**Background**
Coater lines in chip plants pump photoresist from a bottle to a dispense nozzle. Gels and particles in the resist become defects on the wafer. Line engineers need a disposable capsule filter that hangs in the pipework between bottle and pump and is changed whole when it clogs.

**Goals**
- Hold back particles of 0.15 µm and larger, with at least 0.15 m² of filter area.
- Pass 0.2 L/min of a 10 mPa·s resist at no more than 0.1 bar pressure drop.
- At start-up, let air out to a waste line. Before removal, let unfiltered resist drain without soiling the filtrate. Gloved fingers do both without tools and stay dry.
- Add no metal, particles or extractables to the resist.
- Carry at least 20 cm² of print that survives solvent drips.

**Constraints**
- Volume: 50,000 a year.
- Pipework: two female 1/2-14 NPT fittings (ASME B1.20.1) on one vertical axis, up to 34 mm in outside diameter. Flow is downward.
- Waste lines: male Luer slip, ISO 80369-7.
- Room: 225 mm between port tips, 85 mm diameter.
- Dry mass: 300 g at most, as only the pipework carries it.
- Pressure: 4.5 bar at 5 to 45 °C, held for up to a year. Burst at 20 °C no lower than three times that.
- Pressure difference across the filter at 20 °C: 3 bar forward, 2 bar backward.
- Liquids: photoresist, PGMEA, ethyl lactate.
- Maker: a filter company with a clean room. It has machining, plastics moulding and extrusion, sheet-metal work, printing, several kinds of welding and bonding, and assembly. Its suppliers cover castings, seals, springs, membranes, films and fasteners.

---

**What the resist and the pipework decide**

The capsule must hold pressure for a year, yet add nothing to the liquid. That rules out metal, glue and pigment wherever resist reaches. PFA would resist the solvents, but at 2.15 g/cm³ against 0.9 for polypropylene, some 210 g of PP mouldings would become about 500 g. The limit is 300 g, so every moulding is natural PP, and the element and the shell are joined by melting.

I design for 5.2 bar and 50 °C, a little above the brief. The worst cases are the shell's ends at burst pressure, the inner support under 3 bar from outside, and the hand that overtightens a valve.

**Getting the area into the tube**

A stack of membrane discs inside a 57 mm cylinder, around a 23 mm centre hole, gives about 43 cm² per two-sided cell. Reaching 0.15 m² takes about 35 cells and 70 ring seals between dirty and clean liquid. A pleated pack needs one side seam and two end bonds, so I take pleats.

There are 80 of them, 10.9 mm high, with 110 mm free between the end caps: 80 × 2 × 10.9 × 110 = 0.19 m². At the root each pleat has 1.15 mm of circumference for two plies of 0.4 mm, which leaves the liquid a path. The media is a 0.1 µm PTFE membrane between two PP nonwovens, bought ready pleated.

**Feed outside, filtrate inside**

Resist enters at the top, turns outward over a closed end cap and runs down around the pleats. Filtrate collects in the core and leaves at the bottom. Forward pressure therefore presses the pleats onto a small, stiff core.

The core is 29 mm across with a 3 mm wall, and its hoops are 4.5 mm high at 7.5 mm pitch. With a creep modulus of 400 MPa it collapses near 3 × 400 × 10.1 / (13³ × 7.5) = 0.7 MPa. A 2 mm wall would go at about 0.2 MPa, below the 3 bar asked.

The outer cage works only under back pressure. At 2 bar each hoop carries 0.2 × 26.7 × 9.55 = 51 N on 8.6 mm², or 6 MPa.

The port bore, 13.5 mm or 143 mm², is the narrowest place in the main passage outside the media. The gap around the cage is 2.0 to 3.3 mm, ribs aside. Where ribs centre the end cap, about 300 mm² stays open.

**Ends that carry pressure and shed air**

A hemispherical end is strongest, but its highest point lies around the main port. A 14 mm vent cap in a 16.5 mm stop, beside a 34 mm fitting, must stand at least 25.3 mm off the axis. There a dome of 31 mm radius has already dropped 13 mm, and all the air above stays in.

So each end is a shallow crown of 320 mm radius with its summit on the vent's axis, 27 mm out. It slopes about 5° at the main port. A short channel leads the last air through the rounded corner into the vent.

Such a crown is nearly a flat plate. At 4.4 mm thick and 13.5 bar, a clamped plate sees 0.75 × 1.35 × 30.9² / 4.4² = 50 MPa, and PP yields at about 33. Sixteen radial ribs and a hub under the crown carry the load instead. The ribs stop short of the hub so that air can pass around it, and run on down the wall to centre the element.

**A valve worked by two fingers**

Vent and drain use the same cap, an M10 × 1 bleed screw with a hollow needle. Closed, the needle sits in a 90° seat, PP on PP, so no rubber has to hold line pressure for a year. One turn lifts it 1 mm. Liquid then passes a cross hole and leaves through the Luer socket.

An FFKM O-ring, 4.5 × 1.5 mm, keeps the thread and the fingers dry while the cap is open. It is squeezed 23%. The cap's collar stops 0.5 mm short of the boss, so the seat shuts first.

Past about 1.5 turns the cross hole could reach the O-ring and wet the fingers. So a PP ring, 16.5 mm across, is welded to the boss around the collar and catches it after one turn.

Both small ports open on the feed side, so draining cannot reach the filtrate.

**Where to split and weld the shell**

The element is welded to a hub in the lower shell, and a heater has to reach that hub. With the joint 69 mm above the outlet's tip, the hub lies 32 mm deep. A joint at mid-length would double that.

The shells meet on a flat land 4.6 mm wide, inside a thickened band. At 5.2 bar the end load is 0.52 × π × 32.9² = 1,770 N on 1,017 mm², or 1.7 MPa on average. A thin tongue on the lower shell slides into the upper bore as the lands melt down, and screens the resist from weld flash, which collects in a trap behind it. Four wedge lugs on each shell give the welder a ledge to press on and a stop against turning.

**Moulding at 50,000 a year**

The shells, core, cage, end caps, vent caps and their stops are injection moulded. The shells' threads and lugs are undercuts along the axis, so two splits part through both ports, and the bore has 0.5° of draft. Core and cage need four slides for their windows. The end caps and the stops come from plain two-plate moulds. The vent caps, 100,000 a year, are moulded on an unscrewing core and then cross drilled. The label is polyester film cut on a steel-rule die. Media and O-rings are bought.

**Order of assembly**

1. Slide pleats and cage over the core, then fuse on the open and the closed end cap.
2. Weld this element to the lower hub.
3. Lower the upper shell over it, vent opposite drain, and weld the band.
4. Flush, test and dry.
5. Fit an O-ring on each needle, screw the caps on and leave them half a turn open. Weld on their stops by ultrasound, so that no needle rubs on its seat, then close the caps.
6. Roll on the label.

**Check against the brief**

- Retention: 0.1 µm media chosen; to be tested on finished capsules.
- Area: met, 0.19 m².
- Flow: to be tested. I estimate 0.25 L/min at 0.07 bar.
- Size: met. 202 mm as the weld faces first touch, 201 mm welded, and 76 mm over the lugs, in a room of 225 by 85 mm.
- Mass: met so far, about 245 g; the thicker shell ends may add 55 g at most.
- Fittings and waste lines: met, with male 1/2-14 NPT ports on one axis and female Luer sockets of 6% taper. The cap, with its collar, keeps at least 3 mm clear of a 34 mm fitting, and its stop 1.7 mm. No finger fits in that gap, so grip is to be tested.
- Pressure for a year: missed so far, and to be tested once the ends are thicker. Hoop stress is only 0.52 × 33.3 / 3.0 = 5.8 MPa, but I estimate about 8 MPa at the port's root and the rib edges. That is close to what PP bears for a year at 50 °C, and too little margin against a burst: the port's root and the rib edges must be thickened, by an amount still to be worked out, at some cost in mass. The needles' seats also lose grip as PP creeps, and a leak there runs out through the Luer socket: the closing force left after a year must be worked out, and the seats tested.
- Burst: missed so far, and to be tested once the ends are thicker. The wall sees 15 MPa at 13.5 bar, but the port's root and the rib edges about 8 × 13.5 / 5.2 = 21 MPa, too near the 33 at which PP yields; the weld's inner edge sees more than its average.
- Pressure difference: to be tested. By calculation the core bears 3 bar forward and the cage 2 bar backward; the media, its side seam and the end bonds have no figure yet.
- Air: missed in part. Air inside the core can leave only by the outlet, so the capsule must first be wetted outlet up, with the drain as its vent, and then turned over. The rib bays beside the vent can also keep a film of air about 0.3 mm deep. Does the buyer accept this wetting on the bench, and the film? Without the first, the core needs a vent of its own, with one more seal between feed and filtrate; without the second, the ribs beside the vent must be cut through, and the crown there strengthened to make up for it. A pocket nearly 5 mm deep also stays among the pleats, behind the solid end rims of cage and core; those rims must be slotted down to the end caps.
- Draining: missed in part. The feed side empties, but for a similar film of resist between the lower ribs and a pool nearly 5 mm deep behind the cage's lower rim, which the slots must let out.
- Fingers only: missed so far, because a hard twist can spoil a needle; grip in the narrow gap beside the fitting is to be tested too, as is whether fingers stay dry when a waste line is pulled off. One turn opens a cap, and its stop ends it there. Turned on against the stop with 0.5 N·m, at a friction of 0.2, the cap pulls on the stop's weld with about 190 N, or 4 MPa. A wet needle may yield near 0.6 N·m, so tightening is limited to 0.5 N·m. Fingers can't gauge that: the needle and the stop's weld must bear their hardest twist, still to be measured. A thicker needle needs a larger O-ring and thread, and the wider cap and stop must still clear the fitting.
- Cleanliness: to be tested. Only PP, PTFE and FFKM are wetted; how they bear a year in resist, PGMEA and ethyl lactate at 45 °C is to be tested too.
- Print: 105 × 24 mm = 25 cm² against 20 asked, met; solvent resistance is to be tested.

The model that follows doesn't yet have the thicker shell ends, the stronger needle or the slotted rims. I won't release it before all three are in and the question of air is settled.

design.py (build123d, millimetres) builds the pieces and their assembly, and ends with product, the parts list, where each made piece names the folder of its shop programs. Its other words: bodies: what moves as one, the first standing still; joins: how the copies of a body hold; joints: a tree, each at 0 in the pose drawn; flexible: thin and springy; stops: copies that meet at the end of a range; order: each copy with the way it comes from, and how far; show: about six seconds of the product at work; stands: false if it is held, hung or bolted down; mounted: what a wall, door or bench holds; part_of: the larger machine; yearly: how many are made in a year; spec: the ratings, loads, sizes and flows of such a product.

FILE: design.py
"""Photoresist capsule filter: a pleated element welded into a polypropylene shell, with a vent and a drain."""
from math import degrees, radians, sqrt, tan

from build123d import *


LENGTH = 202
JOINT_Z = 69  # weld plane, above the outlet's tip
DRAFT = 0.5  # degrees, in the shells
SLEEVE_DRAFT = 0.6  # degrees, in ports, core and cage, and on arches and stems
CUP_DRAFT = 1  # degrees, on the hubs and the caps
SHORT_DRAFT = 2  # degrees, on end caps, tongue, lugs and windows
PLAY = 0.25  # a side, where one moulding locates or clears another
MELT = 0.5  # stock on each face of a butt weld; the faces are drawn as they first touch, with room to close up

# Shells
BODY_R = 34.75
BORE_R = 31.8  # of the upper shell, at the weld plane
CROWN_WALL, KNUCKLE_R = 4.4, 8
CROWN_R = 320  # its summit lies on the vent's axis, so that air gathers there
SHOULDER_R = 12
SUMMIT_TO_TIP = 19.5
BAND_R, BAND_LAND, BAND_H, BAND_BLEND = 37.5, 2.5 + MELT, 5 + MELT, 2  # each shell carries half of the band
TONGUE_W, TONGUE_H, TONGUE_PLAY = 1, 3, 0.1  # masked from the heater, it pilots the shells and screens the weld
TRAP_W, TRAP_R, TRAP_DEPTH, TRAP_BLEND = 1.2, 7, 3.3, 0.3  # flash trap, a shallow cove behind the tongue
LUGS, LUG_W, LUG_R, LUG_TOP = 4, 5, 38, 11  # on each shell
ARCHES, ARCH_W, ARCH_DROP, ARCH_R = 16, 2.8, 14, 10  # ribs and a hub carry each crown, and reach so far under its summit
GUIDE_L, RAMP_L = 4, 10  # the arches run on down the wall, where they centre the element
GUTTER_R, TOE_L = 11.8, 6  # they end short of the hub, so that air and dregs pass round it
HUB_R, HUB_BLEND = 10.2, 0.8  # the port runs on inside as the hub
SEAT_DEPTH = 32  # weld plane to the lower hub, which carries the element

# Inlet and outlet: male 1/2-14 NPT, ASME B1.20.1
PORT_D, PORT_PITCH, PORT_THREAD = 21.34, 1.814, 17
PORT_TAPER, PORT_TAPER_L = 1 / 16, 10  # on the diameter, over the whole thread; it passes PORT_D 10 from the tip
PORT_CHAMFER, NECK_D, NECK_BLEND = 1.3, 22.5, 2.5
PORT_BORE = 13.5

# Vent and drain: bleed screws, whose hollow needle shuts on a 90 degree seat
VENT_X = 27
BOSS_D, BOSS_H = 16.5, 0.5  # as wide as the stop that it carries
STUB_D, STUB_PITCH, STUB_H, STUB_BLEND = 10, 1, 8.5, 0.5  # M10x1, ISO 261
GLAND_D, GLAND_H, SEAL_L = 6.9, 2.2, 2.8  # parallel as far as the O-ring slides
WELL_D, VENT_BORE = 5.6, 2
CHANNEL_L, CHANNEL_W, CHANNEL_DEPTH = 4, 3, 0.3  # leads the last air through the knuckle to the bore
CAP_D, CAP_H, CAP_EDGE = 12.5, 11, 1
COLLAR_D, COLLAR_H = 14, 1.2
STOP_T = 1.2  # lip of the ring that catches the collar after one turn
CAP_DEPTH, CAP_GAP, LEAD_IN = 9, 0.5, 0.4  # the collar stands off the boss, so that the seat shuts first
NOTCHES, NOTCH_W, NOTCH_R, NOTCH_DEPTH = 8, 1.5, 6.2, 0.5  # hold the cap while the mould's core unscrews
STEM_D, STEM_Z = 6.6, 2  # heights count from the cap's rim
NEEDLE_D, NEEDLE_Z, POINT_H = 4.6, -2.6, 1.5
BLEED_D, CROSS_D, CROSS_Z = 1.6, 1.2, -1.6
LUER_D, LUER_DEPTH, LUER_TAPER = 4.3, 7.5, 0.06  # female Luer slip for the waste line, ISO 80369-7
ORING_BORE, ORING_CORD = 4.5, 1.5  # on the needle; it keeps the thread dry

# Element
PACK_L, POT_H = 113, 1.5  # the pleats sink so deep into each end cap
CORE_R, CORE_WALL = 14.5, 3
CAGE_R, CAGE_WALL = 28.5, 2
CORE_ROWS, CORE_WINDOW_H = 14, 3
CAGE_ROWS, CAGE_WINDOW_H = 11, 5
RIB_W, RIM_H, BORE_FLATS = 4, 4, 24
ENTRY, ENTRY_L = 0.6, 1.5  # lead-in for the pleats, on core and cage; the gland's is as long
PLEATS, PLEAT_H, PLY, PACK_PLAY = 80, 10.9, 0.4, 0.2
END_R, END_T, END_EDGE, LAND_PLAY = 29, 3, 1.5, 0.1
SPIGOT_H, SPIGOT_NOSE, FUNNEL_H = 4 + MELT, 2, 4

# Label
LABEL_H = 24
LABEL_L, LABEL_T = 105, 0.2  # with its adhesive and solvent-proof laminate
LABEL_Z, LABEL_END = 85, -30  # lower edge; degrees from +x to its right end

UPPER_L, LOWER_L = LENGTH - JOINT_Z, JOINT_Z  # weld plane to port tip
STUB_TO_TIP = SUMMIT_TO_TIP - BOSS_H - STUB_H
RIM_TO_TIP = SUMMIT_TO_TIP - BOSS_H - CAP_GAP
TONGUE_R = BORE_R - TONGUE_PLAY
CUP_BORE_R = TONGUE_R - TONGUE_W
WELD_R = TONGUE_R + TRAP_W  # the weld runs from here to the band's outside
PACK_Z = JOINT_Z - SEAT_DEPTH + SPIGOT_H + END_T
CORE_BORE_R = CORE_R - CORE_WALL
LABEL_ARC = degrees(LABEL_L / (BODY_R + LABEL_T / 2))
UP = (Align.CENTER, Align.CENTER, Align.MIN)
DOWN = (Align.CENTER, Align.CENTER, Align.MAX)


def lean(height, angle=SHORT_DRAFT):
    return height * tan(radians(angle))


def port_d(back):
    """The taper thread's major diameter, so far back from the tip."""
    return PORT_D - (PORT_TAPER_L - back) * PORT_TAPER


def dome(radius, summit, shoulder, draft=0):
    """A barrel under a crown that rises toward the vent."""
    with BuildPart() as body:
        with BuildSketch():
            Circle(radius)
        extrude(amount=summit + 1, taper=draft)
        with Locations((-VENT_X, 0, summit - CROWN_R)):
            Sphere(CROWN_R, rotation=(90, 0, 0), mode=Mode.INTERSECT)
        fillet(body.faces().filter_by(GeomType.SPHERE).edges(), shoulder)
    return body.part


def ring(inner, outer, z, height):
    """A drafted ring wall with its root at z; a negative height hangs down."""
    side = lean(abs(height))
    with BuildPart() as wall:
        with BuildSketch(Plane.XZ):
            Polygon((inner, z), (outer, z), (outer - side, z + height), (inner + side, z + height), align=None)
        revolve()
    return wall.part


def arches(summit):
    """Radial ribs that run under the crown, round the knuckle and down the barrel."""
    edge, guide_r = summit - ARCH_DROP, END_R + PLAY
    foot = edge - ARCH_R - GUIDE_L
    with BuildPart() as ribs:
        with BuildSketch(Plane.XY.offset(summit)):
            with PolarLocations(BODY_R, ARCHES, start_angle=180 / ARCHES):
                Rectangle(BODY_R - HUB_R, ARCH_W, align=(Align.MAX, Align.CENTER))
        extrude(amount=foot - RAMP_L - summit, taper=SLEEVE_DRAFT)
        with BuildSketch(Plane.XZ) as profile:
            Polygon((GUTTER_R, summit), (GUTTER_R, summit - CROWN_WALL), (GUTTER_R + TOE_L, edge), (guide_r, edge),
                    (guide_r + lean(edge - foot, DRAFT), foot), (BORE_R, foot - RAMP_L), (BORE_R, summit), align=None)
            fillet(profile.vertices().sort_by_distance((guide_r, edge))[0], ARCH_R)
        revolve(mode=Mode.INTERSECT)
    return ribs.part


def shell(tip, bore_r, hub_face):
    """What both shells share: weld plane on z = 0, port up, vent toward -x."""
    summit, stub_top, rim = tip - SUMMIT_TO_TIP, tip - STUB_TO_TIP, tip - RIM_TO_TIP
    root, neck_top, nose_r = summit - SHOULDER_R, tip - PORT_THREAD, port_d(PORT_CHAMFER) / 2
    ledge, apex = rim + STEM_Z - GLAND_H, rim + NEEDLE_Z - NEEDLE_D / 2
    with BuildPart() as room:
        add(dome(bore_r, summit - CROWN_WALL, KNUCKLE_R, DRAFT))
        with BuildSketch(Plane.XY.offset(hub_face)):
            Circle(HUB_R)
        extrude(amount=summit - hub_face, taper=-CUP_DRAFT, mode=Mode.SUBTRACT)
        fillet(room.edges(Select.NEW), HUB_BLEND)
        add(arches(summit), mode=Mode.SUBTRACT)
    with BuildPart() as cup:
        add(dome(BODY_R, summit, SHOULDER_R))
        with BuildSketch(Plane.XZ) as band:
            Polygon((0, 0), (BAND_R, 0), (BAND_R, BAND_LAND), (BODY_R, BAND_H), (0, BAND_H), align=None)
            fillet(band.vertices().sort_by_distance((BAND_R, BAND_LAND))[0], BAND_BLEND)
        revolve()
        with BuildSketch(Plane.XZ):  # port
            Polygon((0, root), (NECK_D / 2, root), (NECK_D / 2, neck_top), (port_d(PORT_THREAD) / 2, neck_top),
                    (nose_r, tip - PORT_CHAMFER), (nose_r - PORT_CHAMFER, tip), (0, tip), align=None)
        revolve()
        fillet(cup.faces().filter_by(GeomType.SPHERE)[0].inner_wires().edges(), NECK_BLEND)
        with BuildSketch(Plane.XZ):  # wedge lugs, by which the welder holds the shell
            Polygon((WELD_R, BAND_LAND), (BODY_R, BAND_LAND), (LUG_R, LUG_TOP), (WELD_R, LUG_TOP + lean(LUG_R - WELD_R)), align=None)
        lug = extrude(amount=LUG_W / 2, both=True, mode=Mode.PRIVATE)
        with PolarLocations(0, LUGS):
            add(lug)
        with Locations((-VENT_X, 0, summit + BOSS_H)):  # vent boss and stub
            Cylinder(BOSS_D / 2, BOSS_H + SHOULDER_R + 1, align=DOWN)  # it stands a little proud of the barrel
            Cylinder(STUB_D / 2, STUB_H, align=UP)
        fillet(cup.edges(Select.LAST).sort_by(Axis.Z)[0], STUB_BLEND)
        add(room.part, mode=Mode.SUBTRACT)
        with Locations((0, 0, tip)):
            Cone(PORT_BORE / 2 + lean(tip - hub_face, SLEEVE_DRAFT), PORT_BORE / 2, tip - hub_face, align=DOWN, mode=Mode.SUBTRACT)
        with BuildSketch(Plane.XZ.shift_origin((-VENT_X, 0, 0))):  # vent bore, seat, well and gland
            Polygon((0, root), (VENT_BORE / 2 + lean(apex - root, CUP_DRAFT), root), (VENT_BORE / 2, apex + VENT_BORE / 2), (WELL_D / 2, apex + WELL_D / 2),
                    (WELL_D / 2 + lean(ledge - apex), ledge), (GLAND_D / 2, ledge), (GLAND_D / 2, ledge + SEAL_L),
                    (GLAND_D / 2 + lean(stub_top - ENTRY_L - ledge - SEAL_L, CUP_DRAFT), stub_top - ENTRY_L),
                    (GLAND_D / 2 + LEAD_IN, stub_top), (0, stub_top), align=None)
        revolve(axis=Axis((-VENT_X, 0, 0), (0, 0, 1)), mode=Mode.SUBTRACT)
        with BuildSketch(Plane.XY.offset(root)):
            with Locations((-VENT_X + CHANNEL_L / 2, 0)):
                SlotCenterToCenter(CHANNEL_L, CHANNEL_W)
        extrude(amount=SHOULDER_R - CROWN_WALL + CHANNEL_DEPTH, taper=SHORT_DRAFT, mode=Mode.SUBTRACT)
    return cup.part


def make_upper_shell():
    # The outside is parallel, as a seat for the label; the splits need no draft there.
    with BuildPart() as upper:
        add(shell(UPPER_L, BORE_R, UPPER_L - SUMMIT_TO_TIP - ARCH_DROP))
        Torus(WELD_R - TRAP_R, TRAP_R, mode=Mode.SUBTRACT)
    return upper.part


def make_lower_shell():
    with BuildPart() as lower:
        add(shell(LOWER_L, CUP_BORE_R, SEAT_DEPTH))
        with BuildSketch(Plane.XZ) as trap:
            with Locations((TONGUE_R, 0)):
                Ellipse(TRAP_W, TRAP_DEPTH)
            Polygon((TONGUE_R, 0), (BAND_R, 0), (BAND_R, TRAP_DEPTH), (TONGUE_R + lean(TRAP_DEPTH), TRAP_DEPTH), align=None, mode=Mode.INTERSECT)
            fillet(trap.vertices().group_by(Axis.Y)[-1], TRAP_BLEND)
        revolve(mode=Mode.SUBTRACT)
        add(ring(CUP_BORE_R, TONGUE_R, 0, -TONGUE_H))  # it slides on into the upper bore as the lands melt down
    return lower.part


def cap_moulding():
    luer_floor, bleed_floor = CAP_H - LUER_DEPTH, CROSS_Z - BLEED_D / 2
    with BuildPart() as cap:
        Cone(CAP_D / 2, CAP_D / 2 - lean(CAP_H, CUP_DRAFT), CAP_H, align=UP)
        fillet(cap.edges().sort_by(Axis.Z)[-1], CAP_EDGE)
        Cone(COLLAR_D / 2, COLLAR_D / 2 - lean(COLLAR_H), COLLAR_H, align=UP)
        Cylinder(STUB_D / 2, CAP_DEPTH, align=UP, mode=Mode.SUBTRACT)
        chamfer(cap.edges().group_by(Axis.Z)[0].sort_by(SortBy.LENGTH)[0], LEAD_IN)
        with PolarLocations(NOTCH_R, NOTCHES):
            Box(NOTCH_W, NOTCH_W, NOTCH_DEPTH, align=(Align.MAX, Align.CENTER, Align.MIN), mode=Mode.SUBTRACT)
        with BuildSketch(Plane.XZ):  # stem and needle
            Polygon((0, NEEDLE_Z - POINT_H), (NEEDLE_D / 2 - POINT_H, NEEDLE_Z - POINT_H), (NEEDLE_D / 2, NEEDLE_Z),
                    (NEEDLE_D / 2, STEM_Z), (STEM_D / 2, STEM_Z), (STEM_D / 2 + lean(CAP_DEPTH - STEM_Z, SLEEVE_DRAFT), CAP_DEPTH),
                    (0, CAP_DEPTH), align=None)
        revolve()
        with BuildSketch(Plane.XZ):  # bleed bore and Luer socket
            Polygon((0, bleed_floor), (BLEED_D / 2, bleed_floor), (BLEED_D / 2 + lean(luer_floor - bleed_floor, DRAFT), luer_floor),
                    ((LUER_D - LUER_DEPTH * LUER_TAPER) / 2, luer_floor), (LUER_D / 2, CAP_H), (0, CAP_H), align=None)
        revolve(mode=Mode.SUBTRACT)
    return cap.part


def make_vent_cap():
    with BuildPart() as cap:
        add(cap_moulding())
        with Locations(Plane.YZ.shift_origin((0, 0, CROSS_Z))):
            Hole(CROSS_D / 2)
    return cap.part


def make_cap_stop():
    """A ring round the collar, welded to the boss once the cap is on. Heights count from the closed cap's rim."""
    bore, side, lip = CAP_D / 2 + PLAY, COLLAR_D / 2 + PLAY, COLLAR_H + STUB_PITCH
    top = lip + STOP_T
    with BuildPart() as stop:
        with BuildSketch(Plane.XZ):
            Polygon((bore, lip), (side, lip), (side + lean(lip + CAP_GAP, CUP_DRAFT), -CAP_GAP), (BOSS_D / 2, -CAP_GAP),
                    (BOSS_D / 2 - lean(top + CAP_GAP, CUP_DRAFT), top), (bore + lean(STOP_T, CUP_DRAFT), top), align=None)
        revolve()
    return stop.part


def make_o_ring():
    with BuildPart() as seal:
        Torus((ORING_BORE + ORING_CORD) / 2, ORING_CORD / 2)
    return seal.part


def sleeve_bore(radius, flare):
    """A bore drafted from both ends. It has narrow flats, on which the window slides shut without flash."""
    half = [(0, radius + flare), (ENTRY_L, radius - lean(ENTRY_L, SLEEVE_DRAFT))]
    with BuildPart() as bore:
        for z, r in (*half, (PACK_L / 2, radius - lean(PACK_L / 2, SLEEVE_DRAFT)), *[(PACK_L - z, r) for z, r in half[::-1]]):
            with BuildSketch(Plane.XY.offset(z)):
                RegularPolygon(r, BORE_FLATS, major_radius=False, rotation=180 / BORE_FLATS)
        loft(ruled=True)
    return bore.part


def sleeve(radius, wall, rows, window_h, flare=0):
    """A tube with rows of windows between eight ribs; one slide forms each quarter."""
    with BuildPart() as windows:
        with BuildSketch(Plane.YZ.offset(radius)):
            with Locations((0, PACK_L / 2)), GridLocations(0, (PACK_L - 2 * RIM_H) / rows, 1, rows):
                Rectangle(2 * radius, window_h)
        extrude(amount=-radius / 2, taper=SHORT_DRAFT)
        with BuildSketch():  # the room between a rib on the slide's middle and the next, on its edge
            Polygon((radius / 2, RIB_W / 2 + lean(radius / 2)), (radius, RIB_W / 2),
                    *[(x, x - RIB_W / sqrt(2)) for x in (radius, radius / 2)], align=None)
            mirror(about=Plane.XZ)
        extrude(amount=PACK_L, mode=Mode.INTERSECT)
    with BuildPart() as tube:
        Cylinder(radius, PACK_L, align=UP)
        add(sleeve_bore(radius - wall, flare), mode=Mode.SUBTRACT)
        with PolarLocations(0, 4):
            add(windows.part, mode=Mode.SUBTRACT)
    return tube.part


def make_core():
    with BuildPart() as core:
        add(sleeve(CORE_R, CORE_WALL, CORE_ROWS, CORE_WINDOW_H))
        ends = core.faces().sort_by(Axis.Z)
        chamfer(ends[0].outer_wire().edges() + ends[-1].outer_wire().edges(), ENTRY)
    return core.part


def make_cage():
    return sleeve(CAGE_R, CAGE_WALL, CAGE_ROWS, CAGE_WINDOW_H, ENTRY)


def make_pleated_filter_media():
    # Membrane and both nonwovens as one ply, drawn up to the lands in which its ends are embedded
    root, step = CORE_R + PACK_PLAY, 360 / PLEATS
    crest = root + PLEAT_H
    outside = [(crest, -PLY, 0), (crest, PLY, 0), (root + PLY, 0, step / 2)]
    inside = [(crest - PLY, 0, 0), (root, -PLY, step / 2), (root, PLY, step / 2)]
    with BuildPart() as pack:
        with BuildSketch(Plane.XY.offset(POT_H)):
            for fold, mode in ((outside, Mode.ADD), (inside, Mode.SUBTRACT)):
                Polygon(*[Vector(x, y).rotate(Axis.Z, k * step + a) for k in range(PLEATS) for x, y, a in fold], align=None, mode=mode)
        extrude(amount=PACK_L - 2 * POT_H)
    return pack.part


def make_closed_end_cap():
    """A disc whose raised land stands nearest the heater and melts through. The pleats sink into it until core and cage
    meet the disc, on z = 0; the melt that they displace fuses round all three."""
    with BuildPart() as disc:
        Cone(END_R - lean(END_T), END_R, END_T, align=DOWN)
        fillet(disc.edges().sort_by(Axis.Z)[0], END_EDGE)
        add(ring(CORE_R + LAND_PLAY, CAGE_R - CAGE_WALL - LAND_PLAY, 0, POT_H))
    return disc.part


def make_open_end_cap():
    # A funnel leads from the core's bore to the hub's, and is welded face to face with each: the clean side has no crevice.
    bore, end = PORT_BORE / 2 + lean(LOWER_L - SEAT_DEPTH, SLEEVE_DRAFT), -END_T - SPIGOT_H
    nose, throat = end + SPIGOT_NOSE, -FUNNEL_H
    with BuildPart() as cap:
        add(make_closed_end_cap())
        with BuildSketch(Plane.XZ):
            Polygon((0, end), (HUB_R, end), (HUB_R + lean(SPIGOT_NOSE), nose), (HUB_R + SPIGOT_H - SPIGOT_NOSE, -END_T), (0, -END_T), align=None)
        revolve()
        with BuildSketch(Plane.XZ):
            Polygon((0, end), (bore, end), (bore - lean(throat - end, CUP_DRAFT), throat), (CORE_BORE_R, 0), (0, 0), align=None)
        revolve(mode=Mode.SUBTRACT)
    return cap.part


def make_label():
    with BuildPart() as label:
        with BuildSketch(Plane.XZ):
            with Locations((BODY_R, 0)):
                Rectangle(LABEL_T, LABEL_H, align=Align.MIN)
        revolve(revolution_arc=LABEL_ARC)
    return label.part


def shell_threads(tip):
    # The port has one unbroken 1:16 thread, listed in five lengths, each by its mean diameter
    stub_top = tip - STUB_TO_TIP
    marks = [PORT_CHAMFER + k * (PORT_THREAD - PORT_CHAMFER) / 5 for k in range(6)]
    return [*[{"male": True, "d": round(port_d((a + b) / 2), 2), "pitch": PORT_PITCH, "taper": PORT_TAPER,
               "from": [0, 0, round(tip - a, 2)], "to": [0, 0, round(tip - b, 2)]} for a, b in zip(marks, marks[1:])],
            {"male": True, "d": STUB_D, "pitch": STUB_PITCH, "from": [-VENT_X, 0, stub_top], "to": [-VENT_X, 0, stub_top - STUB_H + STUB_BLEND]}]


# A cap stops with its needle on the seat. One turn back lets the bleed through the needle into the waste line.
CAP_THREADS = [{"male": False, "d": STUB_D, "pitch": STUB_PITCH, "from": [0, 0, 0], "to": [0, 0, CAP_DEPTH]}]
VENT, DRAIN = (-VENT_X, 0, LENGTH - RIM_TO_TIP), (VENT_X, 0, RIM_TO_TIP)  # the caps' rims

if __name__ == "__main__":
    flip, cap, o_ring, cap_stop = Rot(0, 180, 0), make_vent_cap(), make_o_ring(), make_cap_stop()
    in_gland = Pos(0, 0, STEM_Z - ORING_CORD / 2)
    assembly = Compound(children=[
        Pos(0, 0, JOINT_Z) * flip * make_lower_shell(),  # Lower shell-1
        Pos(0, 0, JOINT_Z) * make_upper_shell(),  # Upper shell-1
        Pos(0, 0, PACK_Z) * make_open_end_cap(),  # Open end cap-1
        Pos(0, 0, PACK_Z) * make_core(),  # Core-1
        Pos(0, 0, PACK_Z) * make_pleated_filter_media(),  # Pleated filter media-1
        Pos(0, 0, PACK_Z) * make_cage(),  # Cage-1
        Pos(0, 0, PACK_Z + PACK_L) * flip * make_closed_end_cap(),  # Closed end cap-1
        Pos(VENT) * cap,  # Vent cap-1
        Pos(DRAIN) * flip * cap,  # Vent cap-2
        Pos(VENT) * in_gland * o_ring,  # O-ring-1
        Pos(DRAIN) * flip * in_gland * o_ring,  # O-ring-2
        Pos(VENT) * cap_stop,  # Cap stop-1
        Pos(DRAIN) * flip * cap_stop,  # Cap stop-2
        Pos(0, 0, LABEL_Z) * Rot(0, 0, LABEL_END - LABEL_ARC) * make_label(),  # Label-1
    ])

PP = {"material": "PP", "finish": "#e6e8e6 plastic"}
product = {
    "name": "Photoresist capsule filter",
    "yearly": 50000,
    "pieces": {
        "Lower shell": {"folder": "lower_shell", **PP, "threads": shell_threads(LOWER_L)},
        "Upper shell": {"folder": "upper_shell", **PP, "threads": shell_threads(UPPER_L)},
        "Open end cap": {"folder": "open_end_cap", **PP},
        "Closed end cap": {"folder": "closed_end_cap", **PP},
        "Core": {"folder": "core", **PP},
        "Cage": {"folder": "cage", **PP},
        "Vent cap": {"folder": "vent_cap", **PP, "threads": CAP_THREADS},
        "Cap stop": {"folder": "cap_stop", **PP},
        "Label": {"folder": "label", "material": "PET", "finish": "white plastic", "flexible": True},
        "Pleated filter media": {"bought": f"pleated filter media, 0.1 um PTFE membrane between two PP nonwovens, 51 x 29 x {PACK_L}, 0.19 m2",
                                 "material": "PP", "finish": "white plastic", "grams": 26},
        "O-ring": {"bought": f"ORING {ORING_BORE}x{ORING_CORD}", "material": "rubber FFKM", "finish": "black rubber"},
    },
    "bodies": {"capsule": ["Lower shell-1"], "vent cap": ["Vent cap-1", "O-ring-1"], "drain cap": ["Vent cap-2", "O-ring-2"]},
    "joins": [  # Infrared butt welds, lined up and stopped by the welder's nests; their beads are not drawn
        # The PTFE ply doesn't fuse; it is embedded in the end caps' melt
        *[[piece, end, "weld"] for piece in ("Core-1", "Pleated filter media-1", "Cage-1") for end in ("Open end cap-1", "Closed end cap-1")],
        ["Open end cap-1", "Lower shell-1", "weld"],
        ["Upper shell-1", "Lower shell-1", "weld"],  # on the land alone; the outer bead is trimmed flush
        # Ultrasonic welds; the small ridge that melts away under each stop is not drawn
        ["Cap stop-1", "Upper shell-1", "weld"],
        ["Cap stop-2", "Lower shell-1", "weld"],
        *[[f"O-ring-{n}", f"Vent cap-{n}", "press"] for n in (1, 2)],  # stretched over the cap's needle
        ["Label-1", "Upper shell-1", "glue"],  # pressure-sensitive adhesive for polyolefins
    ],
    "joints": [
        {"name": "vent", "type": "screw", "on": "capsule", "moves": "vent cap", "at": VENT, "axis": [0, 0, 1],
         "pitch": STUB_PITCH, "range": [0, 360]},
        {"name": "drain", "type": "screw", "on": "capsule", "moves": "drain cap", "at": DRAIN, "axis": [0, 0, -1],
         "pitch": STUB_PITCH, "range": [0, 360]},
    ],
    "stops": [{"joint": "vent", "at": 0, "between": ["Vent cap-1", "Upper shell-1"]},
              {"joint": "vent", "at": 360, "between": ["Vent cap-1", "Cap stop-1"]},
              {"joint": "drain", "at": 0, "between": ["Vent cap-2", "Lower shell-1"]},
              {"joint": "drain", "at": 360, "between": ["Vent cap-2", "Cap stop-2"]}],
    "order": [
        {"group": "element", "steps": [
            {"put": ["Core-1"]},
            {"put": ["Pleated filter media-1"], "from": [0, 0, 1], "travel": PACK_L + 5},
            {"put": ["Cage-1"], "from": [0, 0, 1], "travel": PACK_L + 5},
            {"put": ["Open end cap-1"], "from": [0, 0, -1], "travel": 20},
            {"put": ["Closed end cap-1"], "from": [0, 0, 1], "travel": 20}]},
        {"put": ["Lower shell-1"]},
        {"put": ["@element"], "from": [0, 0, 1], "travel": LOWER_L},
        {"put": ["Upper shell-1"], "from": [0, 0, 1], "travel": UPPER_L},
        {"group": "vent", "steps": [{"put": ["Vent cap-1"]}, {"put": ["O-ring-1"], "from": [0, 0, -1], "travel": 15}]},
        {"put": ["@vent"], "from": [0, 0, 1], "travel": 25},  # screwed on, as is the drain cap
        {"put": ["Cap stop-1"], "from": [0, 0, 1], "travel": 25},
        {"group": "drain", "steps": [{"put": ["Vent cap-2"]}, {"put": ["O-ring-2"], "from": [0, 0, 1], "travel": 15}]},
        {"put": ["@drain"], "from": [0, 0, -1], "travel": 25},
        {"put": ["Cap stop-2"], "from": [0, 0, -1], "travel": 25},
        {"put": ["Label-1"], "from": Vector(1, 0, 0).rotate(Axis.Z, LABEL_END - LABEL_ARC / 2), "travel": 50},
    ],
    "show": [{"move": {"vent": 360}, "seconds": 1}, {"move": {"vent": 0}, "seconds": 1},
             {"move": {"drain": 360}, "seconds": 1}, {"move": {"drain": 0}, "seconds": 1}],
    "stands": False,
    "mounted": ["Lower shell-1", "Upper shell-1"],
    "part_of": "photoresist dispense line",
    "spec": {
        "size": [2 * LUG_R, 2 * LUG_R, LENGTH], "grams": 245, "bar": 5.2, "range_c": [5, 50],
        "mates": [["Upper shell-1", "1/2 NPT", [0, 0, LENGTH], [0, 0, 1]], ["Lower shell-1", "1/2 NPT", [0, 0, 0], [0, 0, -1]],
                  ["Vent cap-1", "Luer slip female", [-VENT_X, 0, VENT[2] + CAP_H], [0, 0, 1]],
                  ["Vent cap-2", "Luer slip female", [VENT_X, 0, DRAIN[2] - CAP_H], [0, 0, -1]]],
        "wetted": ["Upper shell-1", "Lower shell-1", "Open end cap-1", "Closed end cap-1", "Core-1", "Cage-1",
                   "Pleated filter media-1", "Vent cap-1", "Vent cap-2", "O-ring-1", "O-ring-2"],
        "meets": ["photoresist", "PGMEA", "ethyl lactate"],
        "loads": [{"in": "Upper shell-1", "bar": 5.2}, {"in": "Lower shell-1", "bar": 5.2}],
        "flows": [{"of": "photoresist", "bar": 5.2, "in": [0, 0, LENGTH - 2], "out": [0, 0, 2]},
                  {"of": "photoresist", "bar": 5.2, "in": [0, 0, LENGTH - 2], "out": [-VENT_X, 0, VENT[2] + CAP_H - 2],
                   "open": {"vent": 360}, "shut": {"vent": 0}},
                  {"of": "photoresist", "bar": 5.2, "in": [0, 0, LENGTH - 2], "out": [VENT_X, 0, DRAIN[2] - CAP_H + 2],
                   "open": {"drain": 360}, "shut": {"drain": 0}}],
    },
}
